We overhaul rail vehicle bodies and move them between halls with cranes and hired tractors, which ties up both.
We want a self-propelled, battery-driven heavy load transport dolly with a lifting top, for our own works and sister works.

1. It carries 10 t on two bearing points across the body. Their spacing varies from 1.9 to 2.7 m, and one person sets it without tools.
2. Two machines carry one body, one under each end. The partner machine takes up changes of distance. Ours must not twist the body or force it sideways in curves.
3. It must also carry 10 t alone, with the centre of gravity 1 m above the bearing points, and run empty with its top held still.
4. Bodies wait on stands with their undersides 1.3 m above the floor. It drives in below and lifts them 100 mm clear within 40 s. The load must stay up if the lifting supply fails.
5. Laden, it travels at 35 m/min on the level, and climbs and holds on a 5% ramp.
6. Empty, it uses lanes 2.5 m wide and turns round within a 4 m circle.
7. Our indoor floors have dips up to 40 mm deep, spread over a metre or more. Every wheel must keep its share of the load.
8. One charge covers 5 km laden and 20 lifts. It recharges overnight from a 230 V, 16 A socket.
9. One person walks alongside with a remote control. There is a stop on each side, and a stop on either machine halts both.
10. A 4 t crane must be able to lift it.
11. The lift follows EN 1570-1, with tests at 125% standing and 110% moving. Servicing below the raised top must be safe.
12. We need ten a year, built to order by a steel shop that saws, welds and machines. It is a middle-priced product: reliability comes before the last saving, but special tooling won't pay.

---

**Ten tonnes on a floor with dips**

The payload is 98 kN. I allow 3.2 t for the machine, so the wheels carry about 130 kN. Four wheels would average 32 kN each, above the 29.4 kN of a 3,000 kg castor, so I use six: two driven wheels in the middle and a castor near each corner.

Six wheels on a rigid frame fail in a 40 mm dip, because a drive wheel can hang free and lose its grip. I therefore stand the chassis on three pivots. On each side a rocker joins a drive wheel to a front castor, and at the rear a cross beam carries two castors. Both drive wheels 40 mm low turn their rockers about 2.8° against the chassis, and the foot of a 5% ramp takes 2.1°. I allow ±3°. Both at once would reach the stops.

The side pivots lie 500 mm ahead of the slewing axis and carry about 49 kN each. With the castor turned forward, a drive wheel gets 49 × 785/1,285 = 30 kN; its rating is 35 kN. With the castor trailing, the castor gets 49 × 500/1,125 = 22 kN.

One hollow section, 200 × 100 × 8 in S355, serves the long members of chassis and rockers, and the cross beam. At its pivot the rocker bends with 30 kN × 0.5 m = 15 kN m. With the boss and grease holes taken out, that gives about 105 MPa. With the castors straight, the wheels' middles stand only 15 mm outboard of the chassis's end plate, so the 80 mm pivot pin is bent little where its 69.6 mm tail enters that plate: 49 kN × 15 mm gives 22 MPa. A castor turned outward puts 20 kN at 95 mm, which raises that to about 70 MPa before side forces.

A 70 mm peg in a slotted eye limits each swing. If a laden wheel hangs free, I estimate up to 160 kN on the peg, with the pivot pin and some weld corners just reaching yield. That leaves no reserve and stays open: a stronger pin and welds must be worked out before release.

**Turning in 4 m**

A steered drive wheel at one end, with fixed wheels at the other, turns at best about the fixed axle. A chassis some 2.9 m long would then sweep nearly 6 m. Two separately driven wheels under the slewing axis turn the machine about its middle. The furthest castor sweeps a 3.53 m circle.

Ramp and rolling drag, taken as 5% and 2% of 130 kN, ask for 9.1 kN, or 780 N m at each 343 mm wheel. A 1.5 kW motor gives 10.1 N m × 97 × 0.94 = 920 N m. Its 10 N m brake holds 970 N m, where the ramp alone pulls with 557. At 37 rpm the machine runs at 40 m/min, and the motors still push with 4.2 kN against 2.6 kN of drag.

The wheel overhangs on a 42CrMo4 axle in two taper roller bearings. At the 60 mm seat, 30 kN × 77 mm gives 109 MPa before side forces. The gearbox hangs on the axle, and a torque arm takes 2,000 N m / 0.425 m = 4.7 kN at the peak to a post below the rocker.

**Getting under 1.3 m, then lifting**

A single upright cylinder would fit in height, but it doesn't guide the table: a load 100 mm off centre brings 9.8 kN m that separate columns would have to take. A scissor guides the table itself. Its arms are 1,000 mm between pins, and raising their ends from 400 to 700 mm apart gives 300 mm of stroke.

Payload and top weigh about 108 kN. At the start the table rises 1.64 times as fast as the cylinders extend, so they push with 177 kN. Two 100 mm pistons need 113 bar for that. The relief valve opens at 140. At 7 l/min the 207 mm of cylinder travel takes 28 s. A check valve holds the load, and each cylinder has its own hose-burst valve.

The lower rollers are pulled upward, so they run captive in slots. The rails are wear steel, and their tracks are milled after welding so that the four of each frame lie in line. Bronze washers take up the scatter of the welded frames. Lowered, the table stands on four blocks and the scissor is unloaded, so long trips are made that way. Two hand-set props secure the raised top for service; they bear the empty top only.

**Letting the body turn and lean**

A bought ball ring, rated 210 kN, carries about 104 kN and turns freely, so the body steers the top in curves. A slewing drive would fight the partner machine. For solo and empty runs a spring plunger locks the ring every 90°. On a 5% ramp, 10 t lying 100 mm off the axis needs 490 N m, or 1.4 kN at the plunger.

The load beam tilts ±3° on one pin. Alone, 10 t at 1 m above the pads overturns with 98.1 × 1.298 = 127 kN m per radian. One 1,000 N/mm rubber spring, 490 mm off the pin, returns 240. Four millimetres of preload keep both springs in contact near level.

The beam is two 140 × 120 × 8 tubes with flange plates over the middle 1.4 m. Where the plates end, 49 kN × 0.805 m gives about 135 MPa. Without them the middle would see 74 kN m and about 250 MPa. The pads slide on bars between the tubes, moved together by right- and left-hand Tr30x6 screws on one handwheel. These lock themselves, but full travel takes 108 turns. I accept that, since the spacing changes only with the type of body.

**Power, cables and stops**

Travel at 3% drag, to allow for turns and joints, costs 5 km × 3.9 kN = 5.4 kWh, or 7.7 from the battery at 70% efficiency. Lifts and controls add about 2.4. Twenty-four 360 Ah cells hold 17 kWh, of which I use 80%. A 50 A charger refills them overnight: 288 Ah × 1.2 / 50 A = 6.9 h, plus the taper, at about 14 A from the mains. The lid must come off for charging: left on by mistake, it would trap hydrogen that a spark can set off. An inductive switch in the front wall therefore looks at the lid, and the charger runs only while it sees none. With all its play the lid can stand 8 mm away, where a 4 mm switch like those on the lift would miss it; this one is rated 12 mm, of which 9.7 are sure. The cells still give off gas afterwards. The usual rule for truck batteries asks for 0.005 cm² of opening per cell and ampere-hour, here 24 × 360 × 0.005 = 43 cm². Twelve slots high in the lid's long sides give 56.

A converter raises 48 V to 325 V for two inverters. It draws up to 110 A and the pump 70 A, so behind 160 A fuses the controller never runs both: the machine lifts or travels. Motor cables hang in loops at the rockers, one hose runs to each cylinder, and the ring encoder's cable hangs between the cylinders with slack for the stroke. The safety relay takes both stop buttons, the transmitter's stop and the link to the partner. It drops drive torque, brakes and lowering valve together.

**Ten a year from saw, laser and welding bench**

Castings would need patterns that ten machines can't repay. Beams are sawn hollow section, plates are laser-cut, and pins and bosses are turned. Bores that must line up are finished after welding. Castors, wheels, gearmotors, ring, cylinders, bellows and enclosures are bought.

The chassis is welded first. The pinned scissor and table drop into the well, followed by bellows, power pack and electrics. Rockers and cross beam slide onto their pins and are capped. Battery, ring, turntable and beam go on last. Brake and encoder draw off forward into the 85 mm before the lift well's front wall, with the wheels chocked.

**Check against the list**

1. Met by calculation: about 135 MPa of 355 where the beam's flanges end, and, with the load centred, about 450 in the scissor's 42CrMo4 middle pins (51.4 kN × 55 mm on 40 mm), the most heavily bent pieces. A load 100 mm behind the centre makes that 540, so they must be ordered quenched and tempered, with a yield of 650. Pads from 1,710 to 3,010 mm apart.
2. Free slewing provided. The tilt is sprung, and 1° puts 6 kN m of twist into the body, so the springs need a release for paired runs, not yet drawn; side force on a body to be tested with the partner.
3. Not shown for the load itself. Braking at 0.107 g (2 × 970 N m and 2% drag) shifts its centre 107 mm; with the beam across, the pads reach 112. Wider pads, straps or softer braking must be settled first. The machine stands: raised on a 5% slope, the load's centre shifts about 175 mm with the beam's lean, and the three-pivot triangle leaves 500.
4. Met: pads at 1,152 mm lowered and 1,452 raised, guide tips at 1,233, full lift in 28 s. Holding after a hose failure is to be tested.
5. Met by calculation: 40 m/min; 920 N m against 780 on the ramp.
6. Met: 2.26 m with the castors turned across and the load beam in line; 3.53 m circle. With the beam set across, the machine is about 3.4 m wide.
7. Not surely met: 2.8° of 3° on the level leaves 0.7 mm at the peg, which welding scatter can use up. The slots must be longer, and the buyer must say whether dips lie at a ramp's foot. The foot guards clear the floor by only 20 mm, so sharp-edged holes are excluded.
8. About 10 kWh needed of 13.8; to be tested.
9. Stops provided on both sides and by radio; the joint stop is to be tested.
10. Met: 3.2 t of 4.
11. To be tested. At 110% I expect about 138 bar, close below the relief setting of 140: larger pistons must give it room. Standing at 125%, the middle pins see about 550 MPa of 650. During servicing, two 40 × 20 mm props bear the empty top's 10 kN with 6 MPa.
12. Suits the shop and needs no special tooling; not costed: parts and hours must be priced before release.

design.py (build123d, millimetres) builds the pieces and their assembly, and ends with product, the parts list, where each made piece names the folder of its shop programs. Its other words: bodies: what moves as one, the first standing still; joins: how the copies of a body hold; joints: a tree, each at 0 in the pose drawn; stops: copies that meet at the end of a range; loops: pins that close a linkage; couples: gears, screws, belts and cables; rolls: how it runs on the floor; cables: drawn only; order: each copy with the way it comes from, and how far; show: about six seconds of the product at work; along: threaded on before the wire is fixed; slings: cloth or cord fast to two bodies; bends: pressed aside as the other moves; carries: the load of its use; yearly: how many are made in a year; spec: the ratings, loads, sizes and flows of such a product; drives: what moves each axis; tools: tool points with their payload; unit: two parts of one bought reducer or screw. Part 1 of 6:

FILE: design.py
"""Battery transport trolley, 10 t, with scissor lift, slewing ring and tilting bolster."""
from math import acos, asin, atan, atan2, cos, degrees, hypot, radians, sin, sqrt, tan

from build123d import *


# ---------------------------------------------------------------- sizes
# Beams: one hollow section for chassis, rockers and cross beam
BEAM_W, BEAM_H, BEAM_Z = 100, 200, 470
BEAM_WALL = 8
BEAM_LO, BEAM_HI = BEAM_Z - BEAM_H / 2, BEAM_Z + BEAM_H / 2
HALF_WIDTH = 1000
CAP_T = 8
WELD_GAP = 0.4  # on the diameter of what is welded into a hole
EDGE_BREAK = 0.3  # on cut edges that lie open to the hand
SECTION_GAP = 1.6  # across a plate that fits in or over a hollow section, for the tolerance of EN 10219

# Chassis
SIDE_Y = 510  # middle of the side members
SIDE_IN, SIDE_OUT = SIDE_Y - BEAM_W / 2, SIDE_Y + BEAM_W / 2
REAR_X, REAR_HALF = -1175, 772
REAR_IN, REAR_OUT = REAR_X + BEAM_W / 2, REAR_X - BEAM_W / 2
WELL_REAR, WELL_FRONT, WELL_FLOOR, WALL_T = -560, 615, 80, 15  # lift well
WELL_WINDOW = 380  # width of the windows in its walls and in the table, between the inner rails
OUTRIGGER, OUTRIGGER_WALL, OUTRIGGER_END_T = 200, 10, 20
OUTRIGGER_TIE = (60, 150)  # fills the gap to the front wall, which so takes the outrigger's bending straight from its web
STUB_Y, STUB_L = 730, 255
EYE_T, EYE_HOLE, EYE_FOOT = 15, 62, 72  # the foot leaves room for its fillet above the cabinets
FRONT_EYE, REAR_EYE = (684, 608), (-704, 610)  # x, z
BAY_HALF, BAY_FLOOR, BAY_TOP, BAY_T = 630, 150, 466, 6
BAY_X0, BAY_X1 = WELL_FRONT + WALL_T, 1159
LIP_W, LIP_H, LIP_T, LIP_HALF = 50, 60, 8, 670
GUARD_T, GUARD_HALF, GUARD_Z0, GUARD_Z1 = 3, 636, 60, 456
GUARD_SCREWS, GUARD_SCREW_Z = (-600, -300, 0, 300, 600), 420
WING_H, FRONT_WING, REAR_WING = 280, (110, 66), (275, 49)  # length, angle
APRON_HALF, APRON_Z0, APRON_Z1 = 492, 65, 410
TRAY_HALF, TRAY_Z, TRAY_T = 484, 95, 4
FENDER_L, FENDER_W, FENDER_BAR, FENDER_T, FENDER_Z = 680, 60, 25, 8, (100, 185)
BRACKET_X, BRACKET_Z, BRACKET_W, BRACKET_L, BRACKET_T = 995, 420, 190, 235, 5
TREAD_X0, TREAD_X1, TREAD_HALF, TREAD_T = -1135, -603, 525, 3
TREAD_SCREWS, TREAD_SLOT, TREAD_SLOT_AT = (-1090, -935, -780, -625), (90, 10), (-1120, 430)
LEDGE, LEDGE_T, LEDGE_HALF, LEDGE_SCREWS = 40, 6, 370, (-330, -140, 140, 330)
TREAD_BARS, TREAD_BAR_H, TREAD_BAR_T = (-100, 70, 240), 50, 6  # they let the plate bear a person
TEAR_L, TEAR_W, TEAR_H, TEAR_PITCH, TEAR_COUNT = 22, 4, 1.5, 44, (10, 22)  # embossed, not rolled
HITCH_X, HITCH_W, HITCH_D, HITCH_H, HITCH_T, HITCH_PIN, HITCH_HANDLE = -1143, 170, 64, 85, 5, 20, (12, 120)

# The three pivots share pin, boss, bushes and stop peg
PIVOT_X, PIVOT_GAP = 500, 15
PIVOT_Y = HALF_WIDTH - BEAM_W - PIVOT_GAP  # face of the outrigger
PIVOT_D, PIVOT_TAIL, COLLAR_D, COLLAR_T = 80, 70, 110, 5
BOSS_D, BOSS_L, BOSS_BORE, BOSS_LIP, BOSS_RECESS = 130, 112, 90, 16, 108
PIVOT_PLAY, BUSH_PRESS, GREASE_HOLE = 0.2, 0.09, 30  # pressing in closes a bush by about 0.08
BUSH_L, BUSH_FLANGE, BUSH_FLANGE_D = 45, 4, 105
PIVOT_L = COLLAR_T + BOSS_L + 2 * BUSH_FLANGE + 0.3
PIVOT_CAP_D, PIVOT_CAP_T, CAP_SCREW_PITCH = 105, 12, 30
# Each peg is welded through two walls of the chassis, and bears on an eye in the beam's wall with up to 160 kN if a laden wheel hangs free.
SWING, PEG_R, PEG_D, PEG_TAIL, PEG_PROUD, PEG_EDGE = 3, 210, 70, 115, 32, 2  # a 5% ramp takes 2 degrees
PEG_EYE_D, PEG_EYE_T, PEG_SLOT = 120, 20, (round(PEG_D - WELD_GAP + 2 * PEG_R * sin(radians(SWING)), 1), PEG_D + 3)
PEG_TAB, PEG_TIE_L, PEG_TIE_Z = (75, 80), 95, 515

# Rockers and cross beam
ROCKER_Y, ROCKER_END = HALF_WIDTH - BEAM_W / 2, 1305
CROSS_X = REAR_OUT - PIVOT_GAP - BEAM_W / 2
ARM_W, POST_D, POST_Y, POST_FOOT, MITRE_T, MITRE_RIM = 150, 120, 770, 215, 10, 8
MITRE, KNEE = degrees(atan(ARM_W / BEAM_W)), degrees(atan(BEAM_H / POST_D))
BUFFER_D, BUFFER_BOLT_Z, REAR_BUFFER_Y = 80, 75, 700
STAY, STAY_R, STAY_Y, STAY_Z0 = 50, 5, 770, 115  # solid post that takes the gearbox's torque, 4.7 kN at the peak, either way
STAY_SEAT, STAY_SEAT_T = (200, 84), 12  # welded along both corners of the rocker, so that its side walls take the load
STAY_ARM_W, STAY_ARM_T, STAY_ARM_Y, STAY_ARM_BEVEL = 100, 40, (735, 985), 60
STAY_Z1 = BEAM_LO - STAY_SEAT_T - STAY_ARM_T
TORQUE_R, TORQUE_T, LUG_T, TORQUE_WASHER = 425, 12, 25, (45, 6)
TORQUE_PIN, TORQUE_TAIL, TORQUE_TIP, TORQUE_THREAD, TORQUE_TIP_R = 35, 25, 22, 24, 45
TORQUE_BUSH, TORQUE_FLANGE = 32, (40, 26)

# Casters: 300 x 100, top plate 200 x 140 with holes at 160 x 100
CASTER_D, CASTER_W, CASTER_TRAIL, CASTER_TOP = 300, 100, 80, 355
CASTER_Y, CASTER_X = HALF_WIDTH - BEAM_W, (ROCKER_END - 100, CROSS_X + BEAM_W / 2)
CASTER_PLATE, CASTER_HOLES, CASTER_PLATE_T = (200, 140), (160, 100), 10
SEAT_T, SEAT_IN, GUSSET_X, GUSSET_T = BEAM_LO - CASTER_TOP, 70, 55, 12
FORK_IN, FORK_T, TAB_T, GUARD_PIN_D, GUARD_PIN_UP = 60, 8, 5, 8, 52
HOOP_L, HOOP_H, HOOP_T, HOOP_R, HOOP_Z = 271, 40, 4, 22, 40
HOOP_W = 2 * (FORK_IN + FORK_T + TAB_T) + HOOP_T

# Travel drive; lengths run outward from the hub's inner face
WHEEL_D, WHEEL_W, WHEEL_Y, WHEEL_RIM = 343, 114, 900, 290
WHEEL_BOLTS, WHEEL_PCD, WHEEL_PILOT, WHEEL_WEB = 7, 120, 80, 15
HUB_Y, HUB_D, HUB_L, HUB_SEAT = 690, 170, 148, 45
SEAL_D, SEAL_W, SLEEVE_BORE, END_WASHER = 90, 12, 60.1, (62, 8)
AXLE_FLANGE_D, AXLE_FLANGE = 150, (215, 240)
AXLE_NUT_M, AXLE_NUT_AT, AXLE_D, AXLE_SHOULDER, AXLE_END = 55, -1, 50, -15, -205
AXLE_FILLET = 1.8  # at the outer bearing, within its corner radius
KEY_W, KEY_H, KEY_L, KEY_DEPTH, KEY_AT = 14, 9, 160, 5.5, -105  # DIN 6885
GEAR_FACE, GEAR_W, GEAR_R, GEAR_NOSE, GEAR_PCD, GEAR_RATIO = -22, 180, 120, 175, 150, 97
MOTOR_D, MOTOR_L, COWL_L = 174, 220, 50  # frame size 90
BRAKE_D, BRAKE_L, BRAKE_PCD, TACHO_D, TACHO_L = 130, 50, 112, 80, 35  # brake and encoder sit outside the cowl, and each draws off in the 85 before the front wall
RELEASE_R, RELEASE_AT, RELEASE_LEAN = 165, 20, 45  # lever that frees the brake for towing

# Scissor lift
ARM_L, ARM_T, ARM_END_R, ARM_MID_R = 1000, 25, 55, 75
SCISSOR_X, SCISSOR_Z, SCISSOR_RISE, STROKE = -480, 170, 400, 300
SCISSOR_ANGLE, TOP_ANGLE = asin(SCISSOR_RISE / ARM_L), asin((SCISSOR_RISE + STROKE) / ARM_L)
SPAN, TOP_SPAN = ARM_L * cos(SCISSOR_ANGLE), ARM_L * cos(TOP_ANGLE)
# Each arm's end lies between two rails, on a pin in double shear. Across one side: rail, washer, inner arm, outer arm, washer, rail.
RAIL_Y, END_PLAY = 365, 1  # inner face of the outer rail
THRUST_D, THRUST_T, THRUST_PLAY = 95, 4, 0.5
ARM_PLAY = 1  # at each thrust washer, for the welded frames; a frame that strays further gets washers from sheet 3 or 5 thick
PIN_D, PIN_PLAY, PIN_HEAD, PIN_HEAD_T, PIN_BUSH_D, ARM_BOSS_D = 40, 0.06, 55, 6, 44, 70
PIN_FLAT, KEEPER = 22, (12, 40, 8)  # a flat on the head lies against a welded keeper, so that the pin turns in its bush only
ROLLER_D, ROLLER_W, ROLLER_PLAY, LONG_BUSH_L, BUSH_OVER = 80, ARM_T, 0.3, 50, 0.04  # bought bushes are oversize for an H7 seat
TRACK_RELIEF = 2  # all rollers bear on the upper flank of their track; the lower flank lies so much further off
SIDE_GAP = THRUST_T + ARM_PLAY
ARM_PITCH = LONG_BUSH_L + SIDE_GAP
OUTER_Y = RAIL_Y - SIDE_GAP - LONG_BUSH_L / 2  # middles of the arms
INNER_Y = OUTER_Y - ARM_PITCH
INNER_RAIL_Y = INNER_Y - LONG_BUSH_L / 2 - SIDE_GAP - ARM_T
WALL_FOOT, CABLE_Y = RAIL_Y + ARM_T + 10, 409  # half the width of the well's walls at the floor; first of the cables beside them
CLIP_SLOT, CLIP_PLAY = 1.85, 0.3  # DIN 471
SHIM_D, SHIM_T = 50, 1  # DIN 988
THRUST_TUBE, THRUST_WALL, THRUST_AT, RAM_AT = 120, 12, (385, 30), (550, 160)  # along and across the inner arm
TIE_TUBE, TIE_WALL, TIE_AT = 80, 6, 200
RAM_Y, RAM_FOOT, RAM_LUG_T, RAM_LUG_R, RAM_EYE_W, RAM_GAP = 130, (430, 170), 20, 45, LONG_BUSH_L, 2
SHORT_GRIP, LONG_GRIP = RAM_EYE_W + 2 * (RAM_GAP + RAM_LUG_T), RAIL_Y + ARM_T - INNER_RAIL_Y
RAM_BORE, RAM_ROD, RAM_TUBE, RAM_BARREL_L, RAM_TRAVEL, RAM_PISTON_L = 100, 56, 115, 470, 240, 60
SENSORS = ((890, 67), (610, 20))  # the outer arm covers one at the foot of the stroke, also when its unloaded roller has dropped, and the other at the top
SENSOR_L = RAIL_Y + ARM_T - OUTER_Y - ARM_T / 2 - 2
REST_X, REST_W = 530, 90  # the lowered table stands on four blocks, and the scissor is free of load
PROP_AT, PROP_L, PROP_W, PROP_T, PROP_PIN, PROP_PIN_L, PROP_LUG_T = (-100, 25), 332, 40, 20, 12, 40, 10  # maintenance props, EN 1570-1: x, and height of the pin
PROP_PLAY = 2  # between its welded lugs, for the plate's tolerance and the paint

# Table, bellows and slewing ring
TABLE_Z, TABLE_T, TABLE_SIZE = 665, 25, (1148, 1160)
TABLE_RAIL_HALF, RIB_H, RIB_T = 545, 60, 20
BELLOWS_SIZE, BELLOWS_FOLDS, PLEAT, BELLOWS_FLANGE, COVER_T = (1200, 1272), 10, 25, 6, 3
COVER_SCREWS = [(sx * 562, y) for sx in (-1, 1) for y in (-555, 0, 555)]
BELLOWS_SCREWS = [(sx * 310, sy * 608) for sx in (-1, 1) for sy in (-1, 1)]
BELLOWS_HOLE, BELLOWS_WASHER = 7, (15, 5.3, 2)  # the threads in the bought frames stray by 1.5; DIN 7349 washers cover the wide holes
SKIRT_SCREWS = (-450, 0, 450)
RING_D, RING_H, RING_FLANGE, RING_PCD, RING_BORE = 1100, 90, 10, 1040, 980
LOWER_BOLTS = [q + a for q in range(0, 360, 90) for a in (-15, 15)]
UPPER_BOLTS = [q + a for q in (0, 180) for a in (-51, -35, 35, 51)]
SPARE_HOLES = [q + a for q in (90, 270) for a in (-21, 21)]
RING_TOP = TABLE_Z + RING_H
RING_FOOT, RING_BLOCK = 940, (40, 10)  # four shear blocks in its bore centre the lower ring
ENCODER_PITCH, ENCODER_SHAFT, ENCODER_WINDOW = 66, 10, 54  # the encoder hangs under the table

# Turntable
CHEEK_X, CHEEK_T, CHEEK_HALF, CHEEK_TOP, FOOT_T, FOOT_GUSSET_Y = 365, 20, 445, 901, 20, 355
SADDLE_W, SADDLE_H, TILT_Z, TILT, TILT_BOSS_D, TILT_BOSS_L = 200, 120, 854, 3, 60, 230
SADDLE_Z = CHEEK_TOP - SADDLE_H / 2
SHELF_Z, SHELF_T, SHELF_BOLTS, BRIDGE_T = 830, 20, ((80, 82), (125, 82)), 20
SPRING_AT, SPRING_D, SPRING_PRELOAD = 105, 80, 4  # buffer, from the cheek; 1,000 N/mm gives 240 kN m/rad, and 10 t at 1 m above the pads overturns with 127
FOOT_IN, FOOT_Y = 300, 250
DISC_T, STRIP_PCD, STRIP_W, STRIP_ARC, STRIP_SCREWS = 3, 840, 30, 90, (-42, -30, -5, 5, 30, 42)
DISC_SCREWS = [(sx * 345, sy * 290) for sx in (-1, 1) for sy in (-1, 1)]

# Slew lock: an indexing plunger on the turntable drops into one of four notched plates on the table. It is parked up when two trolleys share a load
INDEX_PCD, INDEX_ANGLES, INDEX_LUG_W, INDEX_LUG_R = 720, (135, 225, 315, 45), 80, 26
INDEX_PIN, INDEX_STROKE, INDEX_M, INDEX_PITCH, INDEX_THREAD, INDEX_HEX, INDEX_KNOB = 16, 20, 24, 2, 28, (27, 10), (33, 30)
INDEX_PLATE_L, INDEX_PLATE_T, INDEX_CLEAR, INDEX_PLAY, INDEX_RAMP = 130, 20, 4, 1, 25  # a released pin rides up the ramp, and drops in by itself

# Bolster and pads
BOLSTER_HALF, BOLSTER_Z, BOLSTER_W, BOLSTER_H, BOLSTER_GAP, BOLSTER_CAP_T = 1650, 1000, 120, 140, 200, 6
BOLSTER_LO, BOLSTER_HI = BOLSTER_Z - BOLSTER_H / 2, BOLSTER_Z + BOLSTER_H / 2
FLANGE_HALF, FLANGE_W, FLANGE_T, NOTCH_X = 700, 396, 8, 560
HANGER_Y, HANGER_T, HANGER_HALF, HANGER_RIB_X = TILT_BOSS_L / 2 + END_PLAY, 20, 235, 50
PAD_L, PAD_W, PAD_H, PAD_END, PAD_TRAVEL = 220, 240, 60, 1618, 650
SLIDE, SLIDE_TOP, SLIDER_T, DIAPHRAGM_T = 30, BOLSTER_HI + 2, 25, 15
END_PLATE_T, END_BLOCK_L, END_BLOCK_Z = 25, 60, -39  # an end plate is screwed to the slides above and to blocks below
SLIDE_X0 = PAD_END - PAD_L - PAD_TRAVEL
FACING, FACING_OFF, BACKING_T, FACING_T = (185, 225), 3, 10, 10
GUIDE_T, GUIDE_FOOT, GUIDE_TIP, GUIDE_LEAN, GUIDE_BOLTS, GUIDE_BOLT_Z = 15, 80, 88, 25, (-85, 0, 85), 36
SCREW_D, SCREW_LEAD, JOURNAL_D, SCREW_X0, COUPLING_HALF, COUPLING_PIN_X = 30, 6, 20, 620, 680, 650  # Tr30x6
NUT_D, NUT_PCD, SCREW_BUSH_D, COUPLING_FLOAT = 40, 56, 26, 5
HANDWHEEL_D, HANDWHEEL_X, HANDWHEEL_HUB, HANDWHEEL_BORE = 200, PAD_END + END_PLATE_T + THRUST_T + THRUST_PLAY, 36, 16
SCALE_W, SCALE_T, TICK_FOOT = 16, 1, 1

# Battery
CELL, CELL_COUNT = (119, 198, 340), (4, 6)  # 6 PzS 360
BOX_X0, BOX_L, BOX_HALF, BOX_TOP, BOX_T = 636, 492, 600, 533, 4
BOX_X, BOX_Z = BOX_X0 + BOX_L / 2, BAY_FLOOR + BAY_T
RIM, RIM_WALL, FRONT_RIM_W, FRONT_RIM_WALL = 60, 5, 40, 3
LID_L, LID_HALF, LID_TOP, LID_T = 498, 640, 628, 2
BAY_STOP, REAR_STOP, LID_GUIDE, BOX_PLAY = (21, 70, 12), (100, 60, 5), (30, 20), 3  # these keep container and lid from sliding
BOX_LUG_X, BOX_LUG_R, BOX_LUG_HOLE = 150, 33, 30  # for the hooks of a lifting beam, under the lid
NOTCH_AT, NOTCH_W, NOTCH_H = -8, 100, 76
HANDLE_AT, HANDLE_W, HANDLE_H, ROD_D = 121, 120, 84, 10  # one ahead of the middle and one behind it, so that the lid lifts level
SLEEVE, SLEEVE_WALL, SLEEVE_L, SLEEVE_Z, HANDLE_STOP_T = 15, 2, 20, 50, 3  # the handles pull up in these
LID_SLOT, LID_SLOTS, LID_SLOT_PITCH, LID_SLOT_DOWN = (60, 8), 6, 200, 16  # vents in both long sides, 56 cm2 in all; 24 cells of 360 Ah need 43
LID_SENSOR, LID_SENSOR_D, LID_SENSOR_L = (425, 552), 18, 30  # y, z; it looks through the front wall at the lid, which its play takes up to 8 away

# Cabinets
CABINET_X, CABINET_Z, CABINET, DOOR_D, CABINET_T = -623, 340, (574, 380, 330), 20, 1.5
SHROUD_T, SHROUD_Y0, SHROUD_Y1, SHROUD_TOP, SHROUD_H, SHROUD_CHAMFER = 3, 580, 984, 560, 420, (52, 95)
SHROUD_GAP = 2  # lets the door swing; the collars of the rivet nuts bridge it
SHROUD_HALF = CABINET[0] / 2 + SHROUD_GAP + SHROUD_T
BAR_L, BAR_H, BAR_T, BAR_Z = 260, 40, 8, 511
BAR_SCREWS, SIDE_SCREW, BACK_SCREW, CHAIN_AT = (605, 780), (850, 231), (605, 200), (920, 158)  # y of both bar screws; the others y, z
CABINET_BOLT_X, ENTRY_D, ENTRY, ENTRY_X, ENTRY_Z = 150, 60, (160, 64), -690, 192  # cable entries
DRIVE_LANES = {11: (2, 3, 9, 10), 8: (25,), 7: (11, 12, 14, 26), 5: (8,)}  # diameter: places in the entry
CONTROL_LANES = {14: (6,), 11: (0, 1, 2, 3, 4, 5), 10: (7,), 8: (25,), 7: (11, 21, 26), 6: (12, 13, 14, 15, 16, 19, 20, 22, 23), 5: (8, 17, 18, 24)}
CONDUIT_D, MAIN_LEADS, CABLE_HOOKS = 28, ((-8, 21), (8, 21)), (-420, -180, 200)
MOUNT, MOUNT_FLOOR, MOUNT_PITCH, MOUNT_Z = (15, 22, 8), 3, 60, 548  # two mounts on the right stub take the conduit's ties, which aren't drawn
CASE_STUD, DOOR_STUD, STUD_L, EARTH_Y, EARTH_Z = (220, -160), (200, -165), 16, 335, 174  # earth studs
PANEL, PANEL_T, PANEL_UP, PANEL_OFF, PANEL_SCREWS = (540, 280), 5, 35, 15, (510, 250)
STOP_Y, STOP_Z, STOP_TAB_T = 882, 512, 5
BEACON_PLATE, BEACON_T, GUARD_R, GUARD_LEG, GUARD_X = (140, 170), 6, 75, 80, 58
BEACON_POST, BEACON_POST_WALL = 50, 4
REAR_BEACON, FRONT_BEACON = (REAR_IN + 70, -SIDE_OUT - 85, 540), (1050, 775, 594)
HOLDER_Y, HOLDER_W, HOLDER_D, HOLDER_T, HOLDER_FLOOR, HOLDER_Z, STRAP_H = 810, 240, 92, 3, 370, 450, 35
HOLDER_RIM_H, RATING_PLATE, RATING_PLATE_AT = 16, (130, 64, 1), (-1018, 505)
AERIAL_Y, AERIAL_Z, AERIAL_TAB = 640, 520, 76
ISOLATOR_BOX, ISOLATOR_Y, ISOLATOR_SCREWS, ISOLATOR_ENTRY = (190, 200, 120), 765, (160, 150), 30
CHARGER, CHARGER_X, PUMP_X = (210, 600, 250), -1140, -860
CHARGER_SCREWS = [(CHARGER_X + sx * 60, sy * 260) for sx in (-1, 1) for sy in (-1, 1)]
PUMP_SCREWS = [(PUMP_X + sx * 41, 0) for sx in (-1, 1)]
# Units on the mounting plates: middle, and width, height, depth
CONVERTER, INVERTER = ((-140, 0), (200, 220, 130)), ((50, 0), (108, 200, 150))
INVERTER_PITCH = 128
CONTROLLER, SAFETY_RELAY, RECEIVER = ((-160, 62), (150, 95, 75)), ((-28, 62), (104, 95, 115)), ((95, 62), (130, 95, 60))
SUPPLY, CONTACTOR = ((195, 62), (60, 95, 110)), ((-170, -68), (70, 90, 80))
FUSES, BREAKER = ((-85, -68), (54, 90, 70)), ((170, -68), (36, 90, 70))
BOARD, BOARD_AT, BOARD_HOLES, BOARD_R, BOARD_T, STANDOFF_L = (120, 80), (40, -68), (110, 70), 2, 1.6, 10
BOARD_OUTPUTS, BOARD_SUPPLY, BOARD_INPUTS = [(-40 + 16 * k, -34) for k in range(6)], (-40, 34), (24, 34)  # terminal blocks
# Devices in the doors: middle, and width and height of the bezel
WINDOW, WINDOW_H, VENT, VENT_PITCH = ((-75, 100), (205, 125)), 16, ((-115, -70), (135, 145)), 228
DISPLAY, MAIN_SWITCH, SOCKET = ((-65, 92), (200, 135)), ((118, 93), (64, 64)), ((110, -68), (75, 75))
LAMPS, LOCK_AT, PANEL_HOLE = ((-125, -68), (-10, -68)), (-240, 10), 22.5
DRIVE_RIVETS, CONTROL_RIVETS = ((110, 100), (195, 120), (195, 35), (0, -25), (0, -115)), ((-17, -2), (169, -2))  # they hold the cable clips behind the doors
RIVET_D, RIVET_H = 8, 1.5

# Taper roller bearing 32212, from its data sheet
TAPER_BORE = 60  # bore
TAPER_OD = 110  # outside diameter
TAPER_T = 29.75  # width in all, back to back
TAPER_B = 28  # width of the inner ring
TAPER_CW = 24  # width of the outer ring
TAPER_RI = 2  # inner ring: corner radius at the back, smallest
TAPER_RO = 1.5  # outer ring: corner radius at the back, smallest
TAPER_ROLLER = 11.8  # roller diameter, middle
TAPER_N = 19  # rollers
TAPER_ANGLE = 14.931  # outer raceway from the axis
TAPER_LEAN = 13.126  # roller axis from the shaft's axis
TAPER_APEX = -167.352  # height where the cones meet
TAPER_S = 187.151  # from there to the roller's middle
CONE_SEAT, CUP_SEAT = TAPER_BORE + 0.02, TAPER_OD - 0.03  # m5 and N7

# Circlip DIN 471 40, from its data sheet
CLIP_T = 1.75  # ring thickness
CLIP_LUG = 6  # height of the lugs, across the ring
CLIP_B = 4.4  # ring's width opposite the gap
CLIP_HOLE = 2.5  # plier holes
CLIP_WIDE = 5.0  # width of a lug, along the ring
CLIP_GROOVE = 37.5  # groove diameter
CLIP_GAP = 5.6  # gap between the lugs, fitted

# Grease nipple DIN 71412 A M8x1, from its data sheet
NIPPLE_D = 8  # thread, major diameter
NIPPLE_DEEP = 5.5  # length of the thread
NIPPLE_AF = 9  # hexagon, across flats
NIPPLE_BODY = 3  # height of the hexagon
NIPPLE_HEAD = 6.5  # diameter of the head's bead, which the coupler grips

# Emergency stop station, from its data sheet
STOP_A = 68  # box, square
STOP_H = 53  # box height, without the button
STOP_BASE_H = 27  # height of the grey base
STOP_WALL = 2.5  # wall thickness
STOP_FIX_X = 40  # fixing holes apart, across
STOP_FIX_Y = 54  # fixing holes apart, top to bottom
STOP_FIX = 4.5  # fixing hole
STOP_ENTRY = 20.4  # cable entry; only the lower one is knocked out
STOP_COLLAR = 29.5  # collar diameter
STOP_COLLAR_H = 11  # collar height
STOP_HEAD = 40  # mushroom head diameter
STOP_HEAD_H = 19  # head height
STOP_RISE = 39  # head's top above the lid
STOP_TRAVEL = 5  # travel to the latch
STOP_GUARD = 0  # guard ring height, 0 for none

# Standard fasteners: across flats and head height; head diameter and key; nut height; clearance hole
HEX = {5: (8, 3.5), 6: (10, 4), 8: (13, 5.3), 10: (16, 6.4), 12: (18, 7.5), 16: (24, 10), 20: (30, 12.5)}
SOCKET_HEAD = {3: (5.5, 2.5), 4: (7, 3), 5: (8.5, 4), 6: (10, 5), 8: (13, 6), 10: (16, 8), 12: (18, 10)}
NUT_H, WASHER_T = {6: 5.2, 10: 8.4, 12: 10.8, 16: 14.8, 20: 18}, 1.6
CLEAR = {3: 3.4, 4: 4.5, 5: 5.5, 6: 6.6, 8: 9, 10: 11, 12: 13.5, 16: 17.5, 20: 21}
PITCH = {3: 0.5, 4: 0.7, 5: 0.8, 6: 1, 8: 1.25, 10: 1.5, 12: 1.75, 16: 2, 20: 2.5}
BEND_R, BEND_K = 1.5, 0.43  # inside radius in thicknesses; neutral fibre

X, Y, Z = Vector(1, 0, 0), Vector(0, 1, 0), Vector(0, 0, 1)
SIDES, MIDDLE = (-1, 1), [(0, 0)]
CUT = Mode.SUBTRACT


# ---------------------------------------------------------------- sketches and features
def grid(dx, dy, x=0, y=0):
    return [(x + sx * dx / 2, y + sy * dy / 2) for sx in SIDES for sy in SIDES]


def polar(d, angles):
    return [(d / 2 * cos(radians(a)), d / 2 * sin(radians(a))) for a in angles]


def outline(*corners):
    """A polygon, anticlockwise; a third number rounds that corner."""
    with BuildSketch() as sketch:
        Polygon(*[c[:2] for c in corners], align=None)
        for c in corners:
            if len(c) > 2:
                fillet(sketch.vertices().sort_by_distance((*c[:2], 0))[0], c[2])
    return sketch.sketch


def symmetric(*right):
    """An outline of these corners and their mirror images in the Y axis."""
    return outline(*right, *[(-c[0], *c[1:]) for c in reversed(right)])


def rounded(w, h, r, x=0, y=0):
    with BuildSketch() as sketch:
        with Locations((x, y)):
            RectangleRounded(w, h, r)
    return sketch.sketch


def belt(*circles):
    """The outline of a band drawn anticlockwise round circles (x, y, r); r = 0 is a corner."""
    after = circles[1:] + circles[:1]
    normals = [atan2(b[1] - a[1], b[0] - a[0]) - acos((a[2] - b[2]) / hypot(b[0] - a[0], b[1] - a[1])) for a, b in zip(circles, after)]
    on = lambda c, angle: (c[0] + c[2] * cos(angle), c[1] + c[2] * sin(angle))
    with BuildSketch() as sketch:
        with BuildLine():
            for k, (a, b) in enumerate(zip(circles, after)):
                if a[2]:
                    wrap = (normals[k] - normals[k - 1]) % radians(360)
                    ThreePointArc(on(a, normals[k - 1]), on(a, normals[k] - wrap / 2), on(a, normals[k]))
                Line(on(a, normals[k]), on(b, normals[k]))
        make_face()
    return sketch.sketch


def hollow_section(w, h, wall, x=0):
    """A cold-formed hollow section across X, w along Y."""
    with BuildSketch(Plane.YZ.offset(x)) as sketch:
        RectangleRounded(w, h, 2 * wall)
        RectangleRounded(w - 2 * wall, h - 2 * wall, wall, mode=CUT)
    return sketch.sketch


def half_section(*points):
    """Corners (diameter, z) of a round piece's section."""
    with BuildSketch(Plane.XZ) as sketch:
        Polygon(*[(d / 2, z) for d, z in points], align=None)
    return sketch.sketch


def block(x0, x1, y0, y1, z0, z1, mode=Mode.ADD):
    with Locations(((x0 + x1) / 2, (y0 + y1) / 2, (z0 + z1) / 2)):
        Box(abs(x1 - x0), abs(y1 - y0), abs(z1 - z0), mode=mode)


def rod(d, start, way, length, mode=Mode.ADD):
    with Locations(Plane(start, z_dir=way).location):
        Cylinder(d / 2, length, align=(Align.CENTER, Align.CENTER, Align.MIN), mode=mode)


def holes(d, points, z0=-1, z1=100, mode=CUT):
    with Locations(*[(x, y, (z0 + z1) / 2) for x, y in points]):
        Cylinder(d / 2, abs(z1 - z0), mode=mode)


def slanted_end(x, mitre=0, bevel=0, keep=Keep.TOP):
    """A saw cut through the X axis; Keep.TOP keeps the side toward +X."""
    split(bisect_by=Plane((x, 0, 0), z_dir=(1, -tan(radians(mitre)), -tan(radians(bevel)))), keep=keep)


def break_ends(piece, axis=Axis.X):
    """Breaks the edges of both saw cuts."""
    faces = piece.faces().sort_by(axis)
    chamfer(faces[0].edges() + faces[-1].edges(), EDGE_BREAK)


def plate(sketch, t, *drilled):
    """A flat piece with holes (diameter, points)."""
    with BuildPart() as piece:
        extrude(sketch, amount=t, dir=Z)
        for d, points in drilled:
            holes(d, points)
    return piece.part


def deburred(part, t):
    """A flat or bent piece, t thick, with the edges of its outline and windows broken on both sides."""
    across = lambda edge: abs(edge.length - t) < 0.001
    screw_hole = lambda edge: edge.is_closed and edge.radius < CLEAR[20] / 2
    with BuildPart() as piece:
        add(part)
        cut_faces = piece.faces().filter_by(lambda face: any(map(across, face.edges())))
        chamfer([edge for edge in cut_faces.edges() if not across(edge) and not screw_hole(edge)], EDGE_BREAK)
    return piece.part


def sleeve(d, bore, length, edge=0.0):
    """A turned ring with broken edges."""
    with BuildPart() as piece:
        Cylinder(d / 2, length, align=(Align.CENTER, Align.CENTER, Align.MIN))
        if bore:
            holes(bore, MIDDLE, -1, length + 1)
        if edge:
            chamfer(piece.edges().filter_by(GeomType.CIRCLE), edge)
    return piece.part


def tube(w, h, wall, x0, x1):
    with BuildPart() as piece:
        extrude(hollow_section(w, h, wall, x0), amount=x1 - x0)
    return piece.part


# ---------------------------------------------------------------- sheet metal
def allowance(t, angle=90):
    return radians(angle) * (BEND_R + BEND_K) * t


def setback(t, angle=90):
    return (BEND_R + 1) * t * tan(radians(angle) / 2)


def fold_line(edge, t, angle=90):
    """Where the bend lies in the flat, for an outside corner at edge."""
    return edge - setback(t, angle) + allowance(t, angle) / 2


def unfolded(edge, leg, t, angle=90):
    """Where a point of the flange, leg from the outside corner, lies in the flat."""
    return edge - 2 * setback(t, angle) + allowance(t, angle) + leg


def side_bends(edge, y0, y1, t, angle=90):
    """A bend at each side of a blank that is symmetric about Y."""
    x = fold_line(edge, t, angle)
    return [((x, y0), (x, y1), angle), ((-x, y1), (-x, y0), angle)]


def folded(flat, t, bends):
    """Bends a blank up along lines (from, to, angle); each flange lies to the right of its line."""
    with BuildPart() as piece:
        base = flat
        for a, b, angle in bends:
            along = (Vector(b) - Vector(a)).normalized()
            out, used = along.cross(Z), allowance(t, angle)
            root = Vector(a) - out * used / 2
            beyond = Plane(root, x_dir=out, z_dir=Z).location * Face.make_rect(4000, 8000).translate((2000, 0, 0))
            hinge = Axis(root + Z * (BEND_R + 1) * t, -along)
            base = base - beyond
            tip = root + Vector(b) - Vector(a)
            add(Solid.revolve(Face(Wire.make_polygon([root, tip, tip + Z * t, root + Z * t])), angle, hinge))
            for flange in (flat & beyond.translate(out * used)).faces():
                add(Solid.extrude(flange, Z * t).translate(-out * used).rotate(hinge, angle))
        extrude(base, amount=t, dir=Z)
    return piece.part


def channel_blank(half, leg, length, t, *cut):
    """The blank of a U, with round holes (diameter, points)."""
    with BuildSketch() as flat:
        Rectangle(2 * unfolded(half, leg, t), length)
        for d, points in cut:
            with Locations(*points):
                Circle(d / 2, mode=CUT)
    return flat.sketch, t, side_bends(half, -length / 2, length / 2, t)


def winged_blank(half, height, wing, t):
    """A panel with a wing at the foot of each side."""
    length, angle = wing
    root, tip = half - setback(t, angle), unfolded(half, length, t, angle)
    right = [(tip, 0), (tip, WING_H), (root, WING_H), (root - 4, WING_H), (root - 4, height)]
    return symmetric(*right), t, side_bends(half, 0, WING_H, t, angle)


# ---------------------------------------------------------------- chassis
def side_member_holes():
    """Thread, mouth and direction of each tapped hole; both flanks are tapped, so that one piece serves both sides."""
    top = [(6, (x, 0, BEAM_H / 2), -Z) for x in TREAD_SCREWS + SKIRT_SCREWS]
    return top + [(8, (CABINET_X + sx * CABINET_BOLT_X, sy * BEAM_W / 2, 0), -sy * Y) for sx in SIDES for sy in SIDES]


def make_side_member():
    with BuildPart() as member:
        extrude(hollow_section(BEAM_W, BEAM_H, BEAM_WALL, REAR_IN), amount=WELL_FRONT - REAR_IN)
        for d, mouth, way in side_member_holes():
            rod(d, mouth, way, BEAM_WALL + 1, CUT)
    return member.part


def make_rear_member():
    with BuildPart() as member:
        extrude(hollow_section(BEAM_W, BEAM_H, BEAM_WALL, -REAR_HALF), amount=2 * REAR_HALF)
        rod(PIVOT_TAIL, (0, -BEAM_W, 0), Y, 2 * BEAM_W, CUT)
        rod(PEG_D, (PEG_R, -BEAM_W, 0), Y, 2 * BEAM_W, CUT)
    return member.part


def make_beam_cap():
    return plate(rounded(BEAM_W, BEAM_H, 2 * BEAM_WALL), CAP_T)


BUFFER_HOLES = [(0, s * BUFFER_BOLT_Z) for s in SIDES]


def make_buffer_cap():
    return plate(rounded(BEAM_W, BEAM_H, 2 * BEAM_WALL), CAP_T, (8, BUFFER_HOLES))


MOUNT_HOLES = [(s * MOUNT_PITCH / 2, MOUNT_Z - BEAM_Z) for s in SIDES]


def make_stub_cap():
    return plate(rounded(BEAM_W, BEAM_H, 2 * BEAM_WALL), CAP_T, (5, MOUNT_HOLES))


def make_tie_mount():
    w, length, high = MOUNT
    with BuildPart() as mount:
        add(plate(rounded(w, length, 3), high, (CLEAR[5], MIDDLE)))
        holes(10, MIDDLE, MOUNT_FLOOR, high)
        block(-2.5, 2.5, -length, length, MOUNT_FLOOR + 1, high - 2, CUT)  # way for the tie
    return mount.part


def make_outrigger():
    return tube(OUTRIGGER, BEAM_H, OUTRIGGER_WALL, 0, PIVOT_Y - OUTRIGGER_END_T - SIDE_OUT)


def make_outrigger_web():
    """It stands on the tube's floor, and its corners are clipped to pass any corner radius of the tube."""
    floor, clip = OUTRIGGER_WALL - BEAM_H / 2, 2 * OUTRIGGER_WALL
    half, top = -floor - SECTION_GAP / 2, -floor - SECTION_GAP
    return plate(symmetric((half - clip, floor), (half, floor + clip), (half, top - clip), (half - clip, top)), WALL_T, (PIVOT_TAIL, MIDDLE))


def make_outrigger_tie():
    return plate(rounded(*OUTRIGGER_TIE, 2), WELL_FRONT - PIVOT_X - OUTRIGGER / 2)


def make_outrigger_end():
    half, tip, top = OUTRIGGER / 2, PEG_R + PEG_TAB[0], PEG_TAB[1]
    shape = outline((-half, -half, 20), (tip, -half, 30), (tip, top, 30), (half + 20, top, 20), (half - 10, half, 20), (-half, half, 20))
    return deburred(plate(shape, OUTRIGGER_END_T, (PIVOT_TAIL, MIDDLE), (PEG_D, [(PEG_R, 0)])), OUTRIGGER_END_T)


STUB_PEG = (PEG_R - OUTRIGGER / 2, -BEAM_W / 2, 0)


def make_stub():
    with BuildPart() as stub:
        extrude(hollow_section(BEAM_W, BEAM_H, BEAM_WALL), amount=STUB_L)
        rod(PEG_D, STUB_PEG, Y, BEAM_WALL + 1, CUT)
    return stub.part


PEG_TIE_W = PIVOT_Y - OUTRIGGER_END_T - STUB_Y - BEAM_W / 2


def make_peg_tie():
    return plate(rounded(PEG_TIE_L, PEG_TIE_W, 2), WALL_T)


def make_stub_tie():
    return plate(rounded(STUB_Y - BEAM_W / 2 - BAY_HALF, 150, 2), WALL_T)


def make_lifting_eye():
    return plate(belt((-73, -EYE_FOOT, 0), (73, -EYE_FOOT, 0), (73, -5, 0), (0, 0, 51), (-73, -5, 0)), EYE_T, (EYE_HOLE, MIDDLE))


def make_front_wall():
    right = [(WALL_FOOT, 0, 3), (BAY_HALF, BAY_FLOOR - WELL_FLOOR, 3), (BAY_HALF, BEAM_HI - WELL_FLOOR, 3)]
    with BuildPart() as wall:
        extrude(symmetric(*right), amount=WALL_T)
        extrude(rounded(WELL_WINDOW, 200, 60, 0, 270), amount=WALL_T, mode=CUT)
        holes(LID_SENSOR_D, [(LID_SENSOR[0], LID_SENSOR[1] - WELL_FLOOR)])
    return deburred(wall.part, WALL_T)


EARTH_HOLES = [(s * EARTH_Y, EARTH_Z - WELL_FLOOR) for s in SIDES]


def make_rear_wall():
    height, shoulder = BEAM_HI - WELL_FLOOR, BEAM_LO - WELL_FLOOR
    right = [(WALL_FOOT, 0, 3), (WALL_FOOT, shoulder, 20), (SIDE_IN, shoulder), (SIDE_IN, height)]  # cables pass below the shoulders
    with BuildPart() as wall:
        extrude(symmetric(*right), amount=WALL_T)
        extrude(rounded(WELL_WINDOW, 280, 60, 0, 210), amount=WALL_T, mode=CUT)
        holes(8, EARTH_HOLES)
    return deburred(wall.part, WALL_T)


def battery_bay_blank():
    return channel_blank(BAY_HALF, BAY_TOP - BAY_FLOOR, BAY_X1 - BAY_X0, BAY_T)


def make_battery_bay():
    return folded(*battery_bay_blank())


LIP_HOLES = [(y, BAY_TOP - GUARD_SCREW_Z) for y in GUARD_SCREWS]


def make_bay_lip():
    with BuildPart() as lip:
        block(-LIP_HALF, LIP_HALF, 0, LIP_H, 0, LIP_T)
        block(-LIP_HALF, LIP_HALF, 0, LIP_T, 0, LIP_W)
        break_ends(lip)
        holes(8, LIP_HOLES)
    return lip.part


def front_guard_blank():
    panel, t, bends = winged_blank(GUARD_HALF, GUARD_Z1 - GUARD_Z0, FRONT_WING, GUARD_T)
    with BuildSketch() as flat:
        add(panel)
        with Locations(*[(y, GUARD_SCREW_Z - GUARD_Z0) for y in GUARD_SCREWS]):
            Circle(CLEAR[8] / 2, mode=CUT)
    return flat.sketch, t, bends


def make_front_guard():
    return deburred(folded(*front_guard_blank()), GUARD_T)


def apron_blank():
    panel, t, bends = winged_blank(APRON_HALF, APRON_Z1 - APRON_Z0, REAR_WING, GUARD_T)
    with BuildSketch() as flat:
        add(panel)
        with Locations((0, TRAY_Z + TRAY_T + CHARGER[2] / 2 - APRON_Z0)):
            RectangleRounded(CHARGER[1] + 4, CHARGER[2] + 4, 2, mode=CUT)
    return flat.sketch, t, bends


def make_apron():
    return deburred(folded(*apron_blank()), GUARD_T)


TRAY_X, TRAY_L = (REAR_OUT + WELL_REAR - WALL_T) / 2, WELL_REAR - WALL_T - REAR_OUT


def rear_tray_blank():
    laid = lambda points: [(y, x - TRAY_X) for x, y in points]
    channel, t, bends = channel_blank(TRAY_HALF, BEAM_LO - TRAY_Z, TRAY_L, TRAY_T, (CLEAR[8], laid(CHARGER_SCREWS)), (CLEAR[10], laid(PUMP_SCREWS)))
    with BuildSketch() as flat:
        add(channel)
        with Locations(*laid([(ENTRY_X, s * unfolded(TRAY_HALF, ENTRY_Z - TRAY_Z, t)) for s in SIDES])):
            RectangleRounded(*reversed(ENTRY), 8, mode=CUT)
    return flat.sketch, t, bends


def make_rear_tray():
    return deburred(folded(*rear_tray_blank()), TRAY_T)


def make_fender():
    a, b, w = FENDER_L / 2, FENDER_L / 2 - FENDER_BAR, FENDER_W - FENDER_BAR
    shape = outline((-a, 0), (-b, 0), (-b, w, 15), (b, w, 15), (b, 0), (a, 0), (a, FENDER_W, 40), (-a, FENDER_W, 40))
    return deburred(plate(shape, FENDER_T), FENDER_T)


def bracket_blank():
    t, middle = BRACKET_T, BAY_HALF - ISOLATOR_Y
    tip = unfolded(0, 80, t)
    with BuildSketch() as flat:
        with Locations(((tip - BRACKET_L) / 2, 0)):
            RectangleRounded(tip + BRACKET_L, BRACKET_W, 6)
        with Locations(*grid(*reversed(ISOLATOR_SCREWS), middle)):
            Circle(CLEAR[6] / 2, mode=CUT)
        with Locations((middle, ISOLATOR_ENTRY)):
            Circle(ENTRY_D / 2, mode=CUT)
    return flat.sketch, t, side_bends(0, -BRACKET_W / 2, BRACKET_W / 2, t)[:1]


def make_bracket():
    return folded(*bracket_blank())


def make_cabinet_bar():
    half, (y, z) = BAR_H / 2, SIDE_SCREW
    reach, low = y - SIDE_OUT + half, z - BAR_Z
    shape = outline((0, low - half, 8), (reach, low - half, 2), (reach, low + half, 2), (BAR_H, low + half, 8), (BAR_H, -half, 8), (BAR_L, -half, 2), (BAR_L, half, 2), (0, half))
    return deburred(plate(shape, BAR_T, (CLEAR[8], [(top - SIDE_OUT, 0) for top in BAR_SCREWS] + [(y - SIDE_OUT, low)])), BAR_T)


TREAD_X, TREAD_L = (TREAD_X0 + TREAD_X1) / 2, TREAD_X1 - TREAD_X0
TREAD_HOLES = [(x - TREAD_X, s * SIDE_Y) for x in TREAD_SCREWS for s in SIDES] + [(REAR_IN + LEDGE / 2 - TREAD_X, y) for y in LEDGE_SCREWS]
TREAD_SLOTS = [(TREAD_SLOT_AT[0] - TREAD_X, s * TREAD_SLOT_AT[1]) for s in SIDES]


def tears():
    """Place and angle of each raised tear."""
    columns, rows = TEAR_COUNT
    return [((i - (columns - 1) / 2) * TEAR_PITCH, (j - (rows - 1) / 2) * TEAR_PITCH, 45 if (i + j) % 2 else -45) for i in range(columns) for j in range(rows)]


def make_tread_plate():
    with BuildPart() as tear:
        with BuildSketch():
            Rectangle(TEAR_L + 2 * TEAR_H, TEAR_W + 2 * TEAR_H)
        extrude(amount=TEAR_H, taper=45)
    with BuildPart() as tread:
        Box(TREAD_L, 2 * TREAD_HALF, TREAD_T, align=(Align.CENTER, Align.CENTER, Align.MIN))
        with BuildSketch():
            with Locations(*TREAD_SLOTS):
                SlotOverall(*TREAD_SLOT, rotation=90)
        extrude(amount=TREAD_T, mode=CUT)
        chamfer(tread.edges().filter_by(Plane.XY), EDGE_BREAK)
        holes(CLEAR[6], TREAD_HOLES)
        for z, mode in ((TREAD_T, Mode.ADD), (0, CUT)):
            with Locations(*[Location((x, y, z), angle) for x, y, angle in tears()]):
                add(tear.part, mode=mode)
    return tread.part


LEDGE_HOLES = [(y, LEDGE / 2) for y in LEDGE_SCREWS]


def make_tread_ledge():
    with BuildPart() as ledge:
        block(-LEDGE_HALF, LEDGE_HALF, 0, LEDGE, 0, LEDGE_T)
        block(-LEDGE_HALF, LEDGE_HALF, 0, LEDGE_T, 0, LEDGE)
        holes(6, LEDGE_HOLES)
    return ledge.part


def make_rating_plate():
    return plate(rounded(*RATING_PLATE[:2], 3), RATING_PLATE[2])


def make_tread_bar():
    half = SIDE_IN - 5
    return plate(symmetric((half - 30, -TREAD_BAR_H), (half, 30 - TREAD_BAR_H), (half, 0)), TREAD_BAR_T)


def make_cable_hook():
    """Hangs from a side member's inner face; x runs inward from that face, y up from the member's foot."""
    return plate(outline((0, -84, 8), (67, -84, 8), (67, -5, 2), (59, -5, 2), (59, -72, 4), (9, -72, 4), (9, -8, 4), (24, 10), (24, 70), (0, 70)), CAP_T)


def hitch_blank():
    return channel_blank(HITCH_W / 2, HITCH_D, HITCH_H, HITCH_T)


def make_hitch():
    return folded(*hitch_blank())


def make_hitch_top():
    return plate(rounded(HITCH_D, HITCH_W, 10), CAP_T, (HITCH_PIN + 1, MIDDLE))


def make_hitch_shelf():
    half, back = HITCH_W / 2 - HITCH_T, HITCH_D / 2 - HITCH_T
    return plate(outline((-HITCH_D / 2, -half), (back, -half, 9), (back, half, 9), (-HITCH_D / 2, half)), CAP_T, (HITCH_PIN + 1, MIDDLE))

HITCH_COLLAR = HITCH_H + CAP_T - 2
HITCH_PIN_SECTION = [(0, 0), (HITCH_PIN - 4, 0), (HITCH_PIN, 2), (HITCH_PIN, HITCH_COLLAR), (34, HITCH_COLLAR), (34, HITCH_COLLAR + 6), (HITCH_PIN, HITCH_COLLAR + 6), (HITCH_PIN, HITCH_COLLAR + 18), (0, HITCH_COLLAR + 18)]


def make_hitch_pin():
    with BuildPart() as pin:
        revolve(half_section(*HITCH_PIN_SECTION), Axis.Z)
    return pin.part


HOOP_TIE_L = 2 * GUARD_X - ROD_D


def make_hoop_tie():
    return sleeve(ROD_D, 0, HOOP_TIE_L)


def make_hitch_handle():
    return sleeve(HITCH_HANDLE[0], 0, HITCH_HANDLE[1])


# ---------------------------------------------------------------- pivots
CAP_HOLES, CAP_THREAD = grid(CAP_SCREW_PITCH, CAP_SCREW_PITCH), 28
PIVOT_PIN_SECTION = [(0, -BEAM_W), (PIVOT_TAIL - WELD_GAP - 2, -BEAM_W), (PIVOT_TAIL - WELD_GAP, 1 - BEAM_W), (PIVOT_TAIL - WELD_GAP, 0), (COLLAR_D, 0), (COLLAR_D, COLLAR_T),
                     (PIVOT_D - PIVOT_PLAY, COLLAR_T), (PIVOT_D - PIVOT_PLAY, PIVOT_L - 1), (PIVOT_D - PIVOT_PLAY - 2, PIVOT_L), (0, PIVOT_L)]
PIVOT_BUSH_SECTION = [(PIVOT_D + 2, 0), (BUSH_FLANGE_D, 0), (BUSH_FLANGE_D, BUSH_FLANGE), (BOSS_BORE + BUSH_PRESS, BUSH_FLANGE), (BOSS_BORE + BUSH_PRESS, BUSH_FLANGE + BUSH_L - 1),
                      (BOSS_BORE + BUSH_PRESS - 2, BUSH_FLANGE + BUSH_L), (PIVOT_D + 2, BUSH_FLANGE + BUSH_L), (PIVOT_D, BUSH_FLANGE + BUSH_L - 1), (PIVOT_D, 1)]


def make_pivot_pin():
    with BuildPart() as pin:
        revolve(half_section(*PIVOT_PIN_SECTION), Axis.Z)
        holes(10, CAP_HOLES, PIVOT_L - CAP_THREAD, PIVOT_L)
    return pin.part


BOSS_OD, BOSS_END = BOSS_D - WELD_GAP, BOSS_L + BOSS_LIP
BOSS_SECTION = [(BOSS_BORE + 2, 0), (BOSS_OD - 2, 0), (BOSS_OD, 1), (BOSS_OD, BOSS_END - 1), (BOSS_OD - 2, BOSS_END), (BOSS_RECESS + 1, BOSS_END), (BOSS_RECESS, BOSS_END - 0.5),
                (BOSS_RECESS, BOSS_L), (BOSS_BORE + 2, BOSS_L), (BOSS_BORE, BOSS_L - 1), (BOSS_BORE, 1)]
NIPPLE_SEAT = (BOSS_OD / 2, 0, BOSS_L / 2)  # feeds the gap between the bushes


def make_pivot_boss():
    with BuildPart() as boss:
        revolve(half_section(*BOSS_SECTION), Axis.Z)
        rod(NIPPLE_D, NIPPLE_SEAT, -X, BOSS_OD / 2, CUT)
    return boss.part


def make_grease_nipple():
    with BuildPart() as nipple:
        Cylinder(NIPPLE_D / 2, NIPPLE_DEEP, align=(Align.CENTER, Align.CENTER, Align.MAX))
        chamfer(nipple.edges().group_by(Axis.Z)[0], 0.6)
        with BuildSketch():
            RegularPolygon(NIPPLE_AF / 2, 6, major_radius=False, rotation=30)
        extrude(amount=NIPPLE_BODY)
        head = [(0, 0), (6, 0), (4.9, 1.4), (4.9, 2.8), (NIPPLE_HEAD, 3.8), (NIPPLE_HEAD, 4.9), (3.2, 7.5), (0, 7.5)]
        revolve(half_section(*[(d, NIPPLE_BODY + z) for d, z in head]), Axis.Z)
        with Locations((0, 0, NIPPLE_BODY + 7.5)):
            Cylinder(1, 1, mode=CUT)
            with Locations((0, 0, -0.9)):
                Sphere(0.9)  # the ball that closes it
        holes(2.5, MIDDLE, -NIPPLE_DEEP, NIPPLE_BODY)
    return nipple.part


def make_pivot_bush():
    with BuildPart() as bush:
        revolve(half_section(*PIVOT_BUSH_SECTION), Axis.Z)
    return bush.part


CAP_BORE, CAP_SINK = 18, 7


def make_rocker_cap():
    with BuildPart() as cap:
        add(make_cross_beam_cap())
        holes(CAP_BORE, CAP_HOLES, PIVOT_CAP_T - CAP_SINK, PIVOT_CAP_T)
    return cap.part


def make_cross_beam_cap():
    with BuildPart() as cap:
        add(sleeve(PIVOT_CAP_D, 0, PIVOT_CAP_T, 1))
        holes(CLEAR[10], CAP_HOLES)
    return cap.part


def make_stop_peg():
    return sleeve(PEG_D - WELD_GAP, 0, PEG_TAIL + PEG_PROUD, PEG_EDGE)


def make_peg_eye():
    """It sits in the middle of the beam's wall."""
    with BuildPart() as eye:
        with BuildSketch():
            Circle((PEG_EYE_D - WELD_GAP) / 2)
            SlotOverall(*PEG_SLOT, rotation=90, mode=CUT)
        extrude(amount=PEG_EYE_T)
    return eye.part


# ---------------------------------------------------------------- rockers and cross beam
def mitre_offset(angle):
    return MITRE_T / 2 / cos(radians(angle))


def make_right_tube():
    with BuildPart() as rocker:
        extrude(hollow_section(BEAM_W, BEAM_H, BEAM_WALL, -PIVOT_X - ARM_W), amount=ROCKER_END + ARM_W)
        slanted_end(mitre_offset(MITRE) - PIVOT_X, mitre=MITRE)
        rod(BOSS_D, (0, -BEAM_W, 0), Y, 2 * BEAM_W, CUT)
        rod(PEG_EYE_D, (PEG_R, 0, 0), Y, BEAM_W, CUT)
        holes(GREASE_HOLE, MIDDLE, -BEAM_H, 0)  # for the grease gun
    return rocker.part


def make_left_tube():
    with BuildPart() as rocker:
        add(mirror(make_right_tube(), Plane.XZ, mode=Mode.PRIVATE))
    return rocker.part


ARM_SPAN = POST_Y - ROCKER_Y + mitre_offset(90 - KNEE), -mitre_offset(90 - MITRE)


def make_right_arm():
    with BuildPart() as arm:
        extrude(hollow_section(ARM_W, BEAM_H, BEAM_WALL, -300), amount=400)
        slanted_end(ARM_SPAN[0], bevel=KNEE - 90)
        slanted_end(ARM_SPAN[1], mitre=MITRE - 90, keep=Keep.BOTTOM)
    return arm.part


def make_left_arm():
    with BuildPart() as arm:
        add(mirror(make_right_arm(), Plane.XZ, mode=Mode.PRIVATE))
    return arm.part


def make_rocker_post():
    with BuildPart() as post:
        extrude(hollow_section(ARM_W, POST_D, BEAM_WALL, POST_FOOT - BEAM_Z), amount=400)
        slanted_end(-mitre_offset(KNEE), bevel=-KNEE, keep=Keep.BOTTOM)
        holes(HUB_D, [(WHEEL_D / 2 - BEAM_Z, 0)], -POST_D, POST_D)
    return post.part


def make_mitre_plate():
    return plate(rounded(round(hypot(ARM_W, BEAM_W)) + 2 * MITRE_RIM, BEAM_H + 2 * MITRE_RIM, 3), MITRE_T)


def make_knee_plate():
    return plate(rounded(ARM_W + 2 * MITRE_RIM, round(hypot(BEAM_H, POST_D)) + 2 * MITRE_RIM, 3), MITRE_T)


HUB_SECTION = [(CUP_SEAT + 2, 0), (HUB_D - 4, 0), (HUB_D, 2), (HUB_D, HUB_L - 2), (HUB_D - 4, HUB_L), (CUP_SEAT + 2, HUB_L), (CUP_SEAT, HUB_L - 1),
               (CUP_SEAT, HUB_L - HUB_SEAT), (98, HUB_L - HUB_SEAT), (98, HUB_SEAT), (CUP_SEAT, HUB_SEAT), (CUP_SEAT, 1)]


def make_hub():
    with BuildPart() as hub:
        revolve(half_section(*HUB_SECTION), Axis.Z)
    return hub.part


def make_stay_post():
    with BuildPart() as post:
        extrude(rounded(STAY, STAY, STAY_R), amount=STAY_Z1 - STAY_Z0)
        break_ends(post, Axis.Z)
    return post.part


def make_stay_seat():
    return plate(rounded(*STAY_SEAT, 20), STAY_SEAT_T, (GREASE_HOLE, MIDDLE))
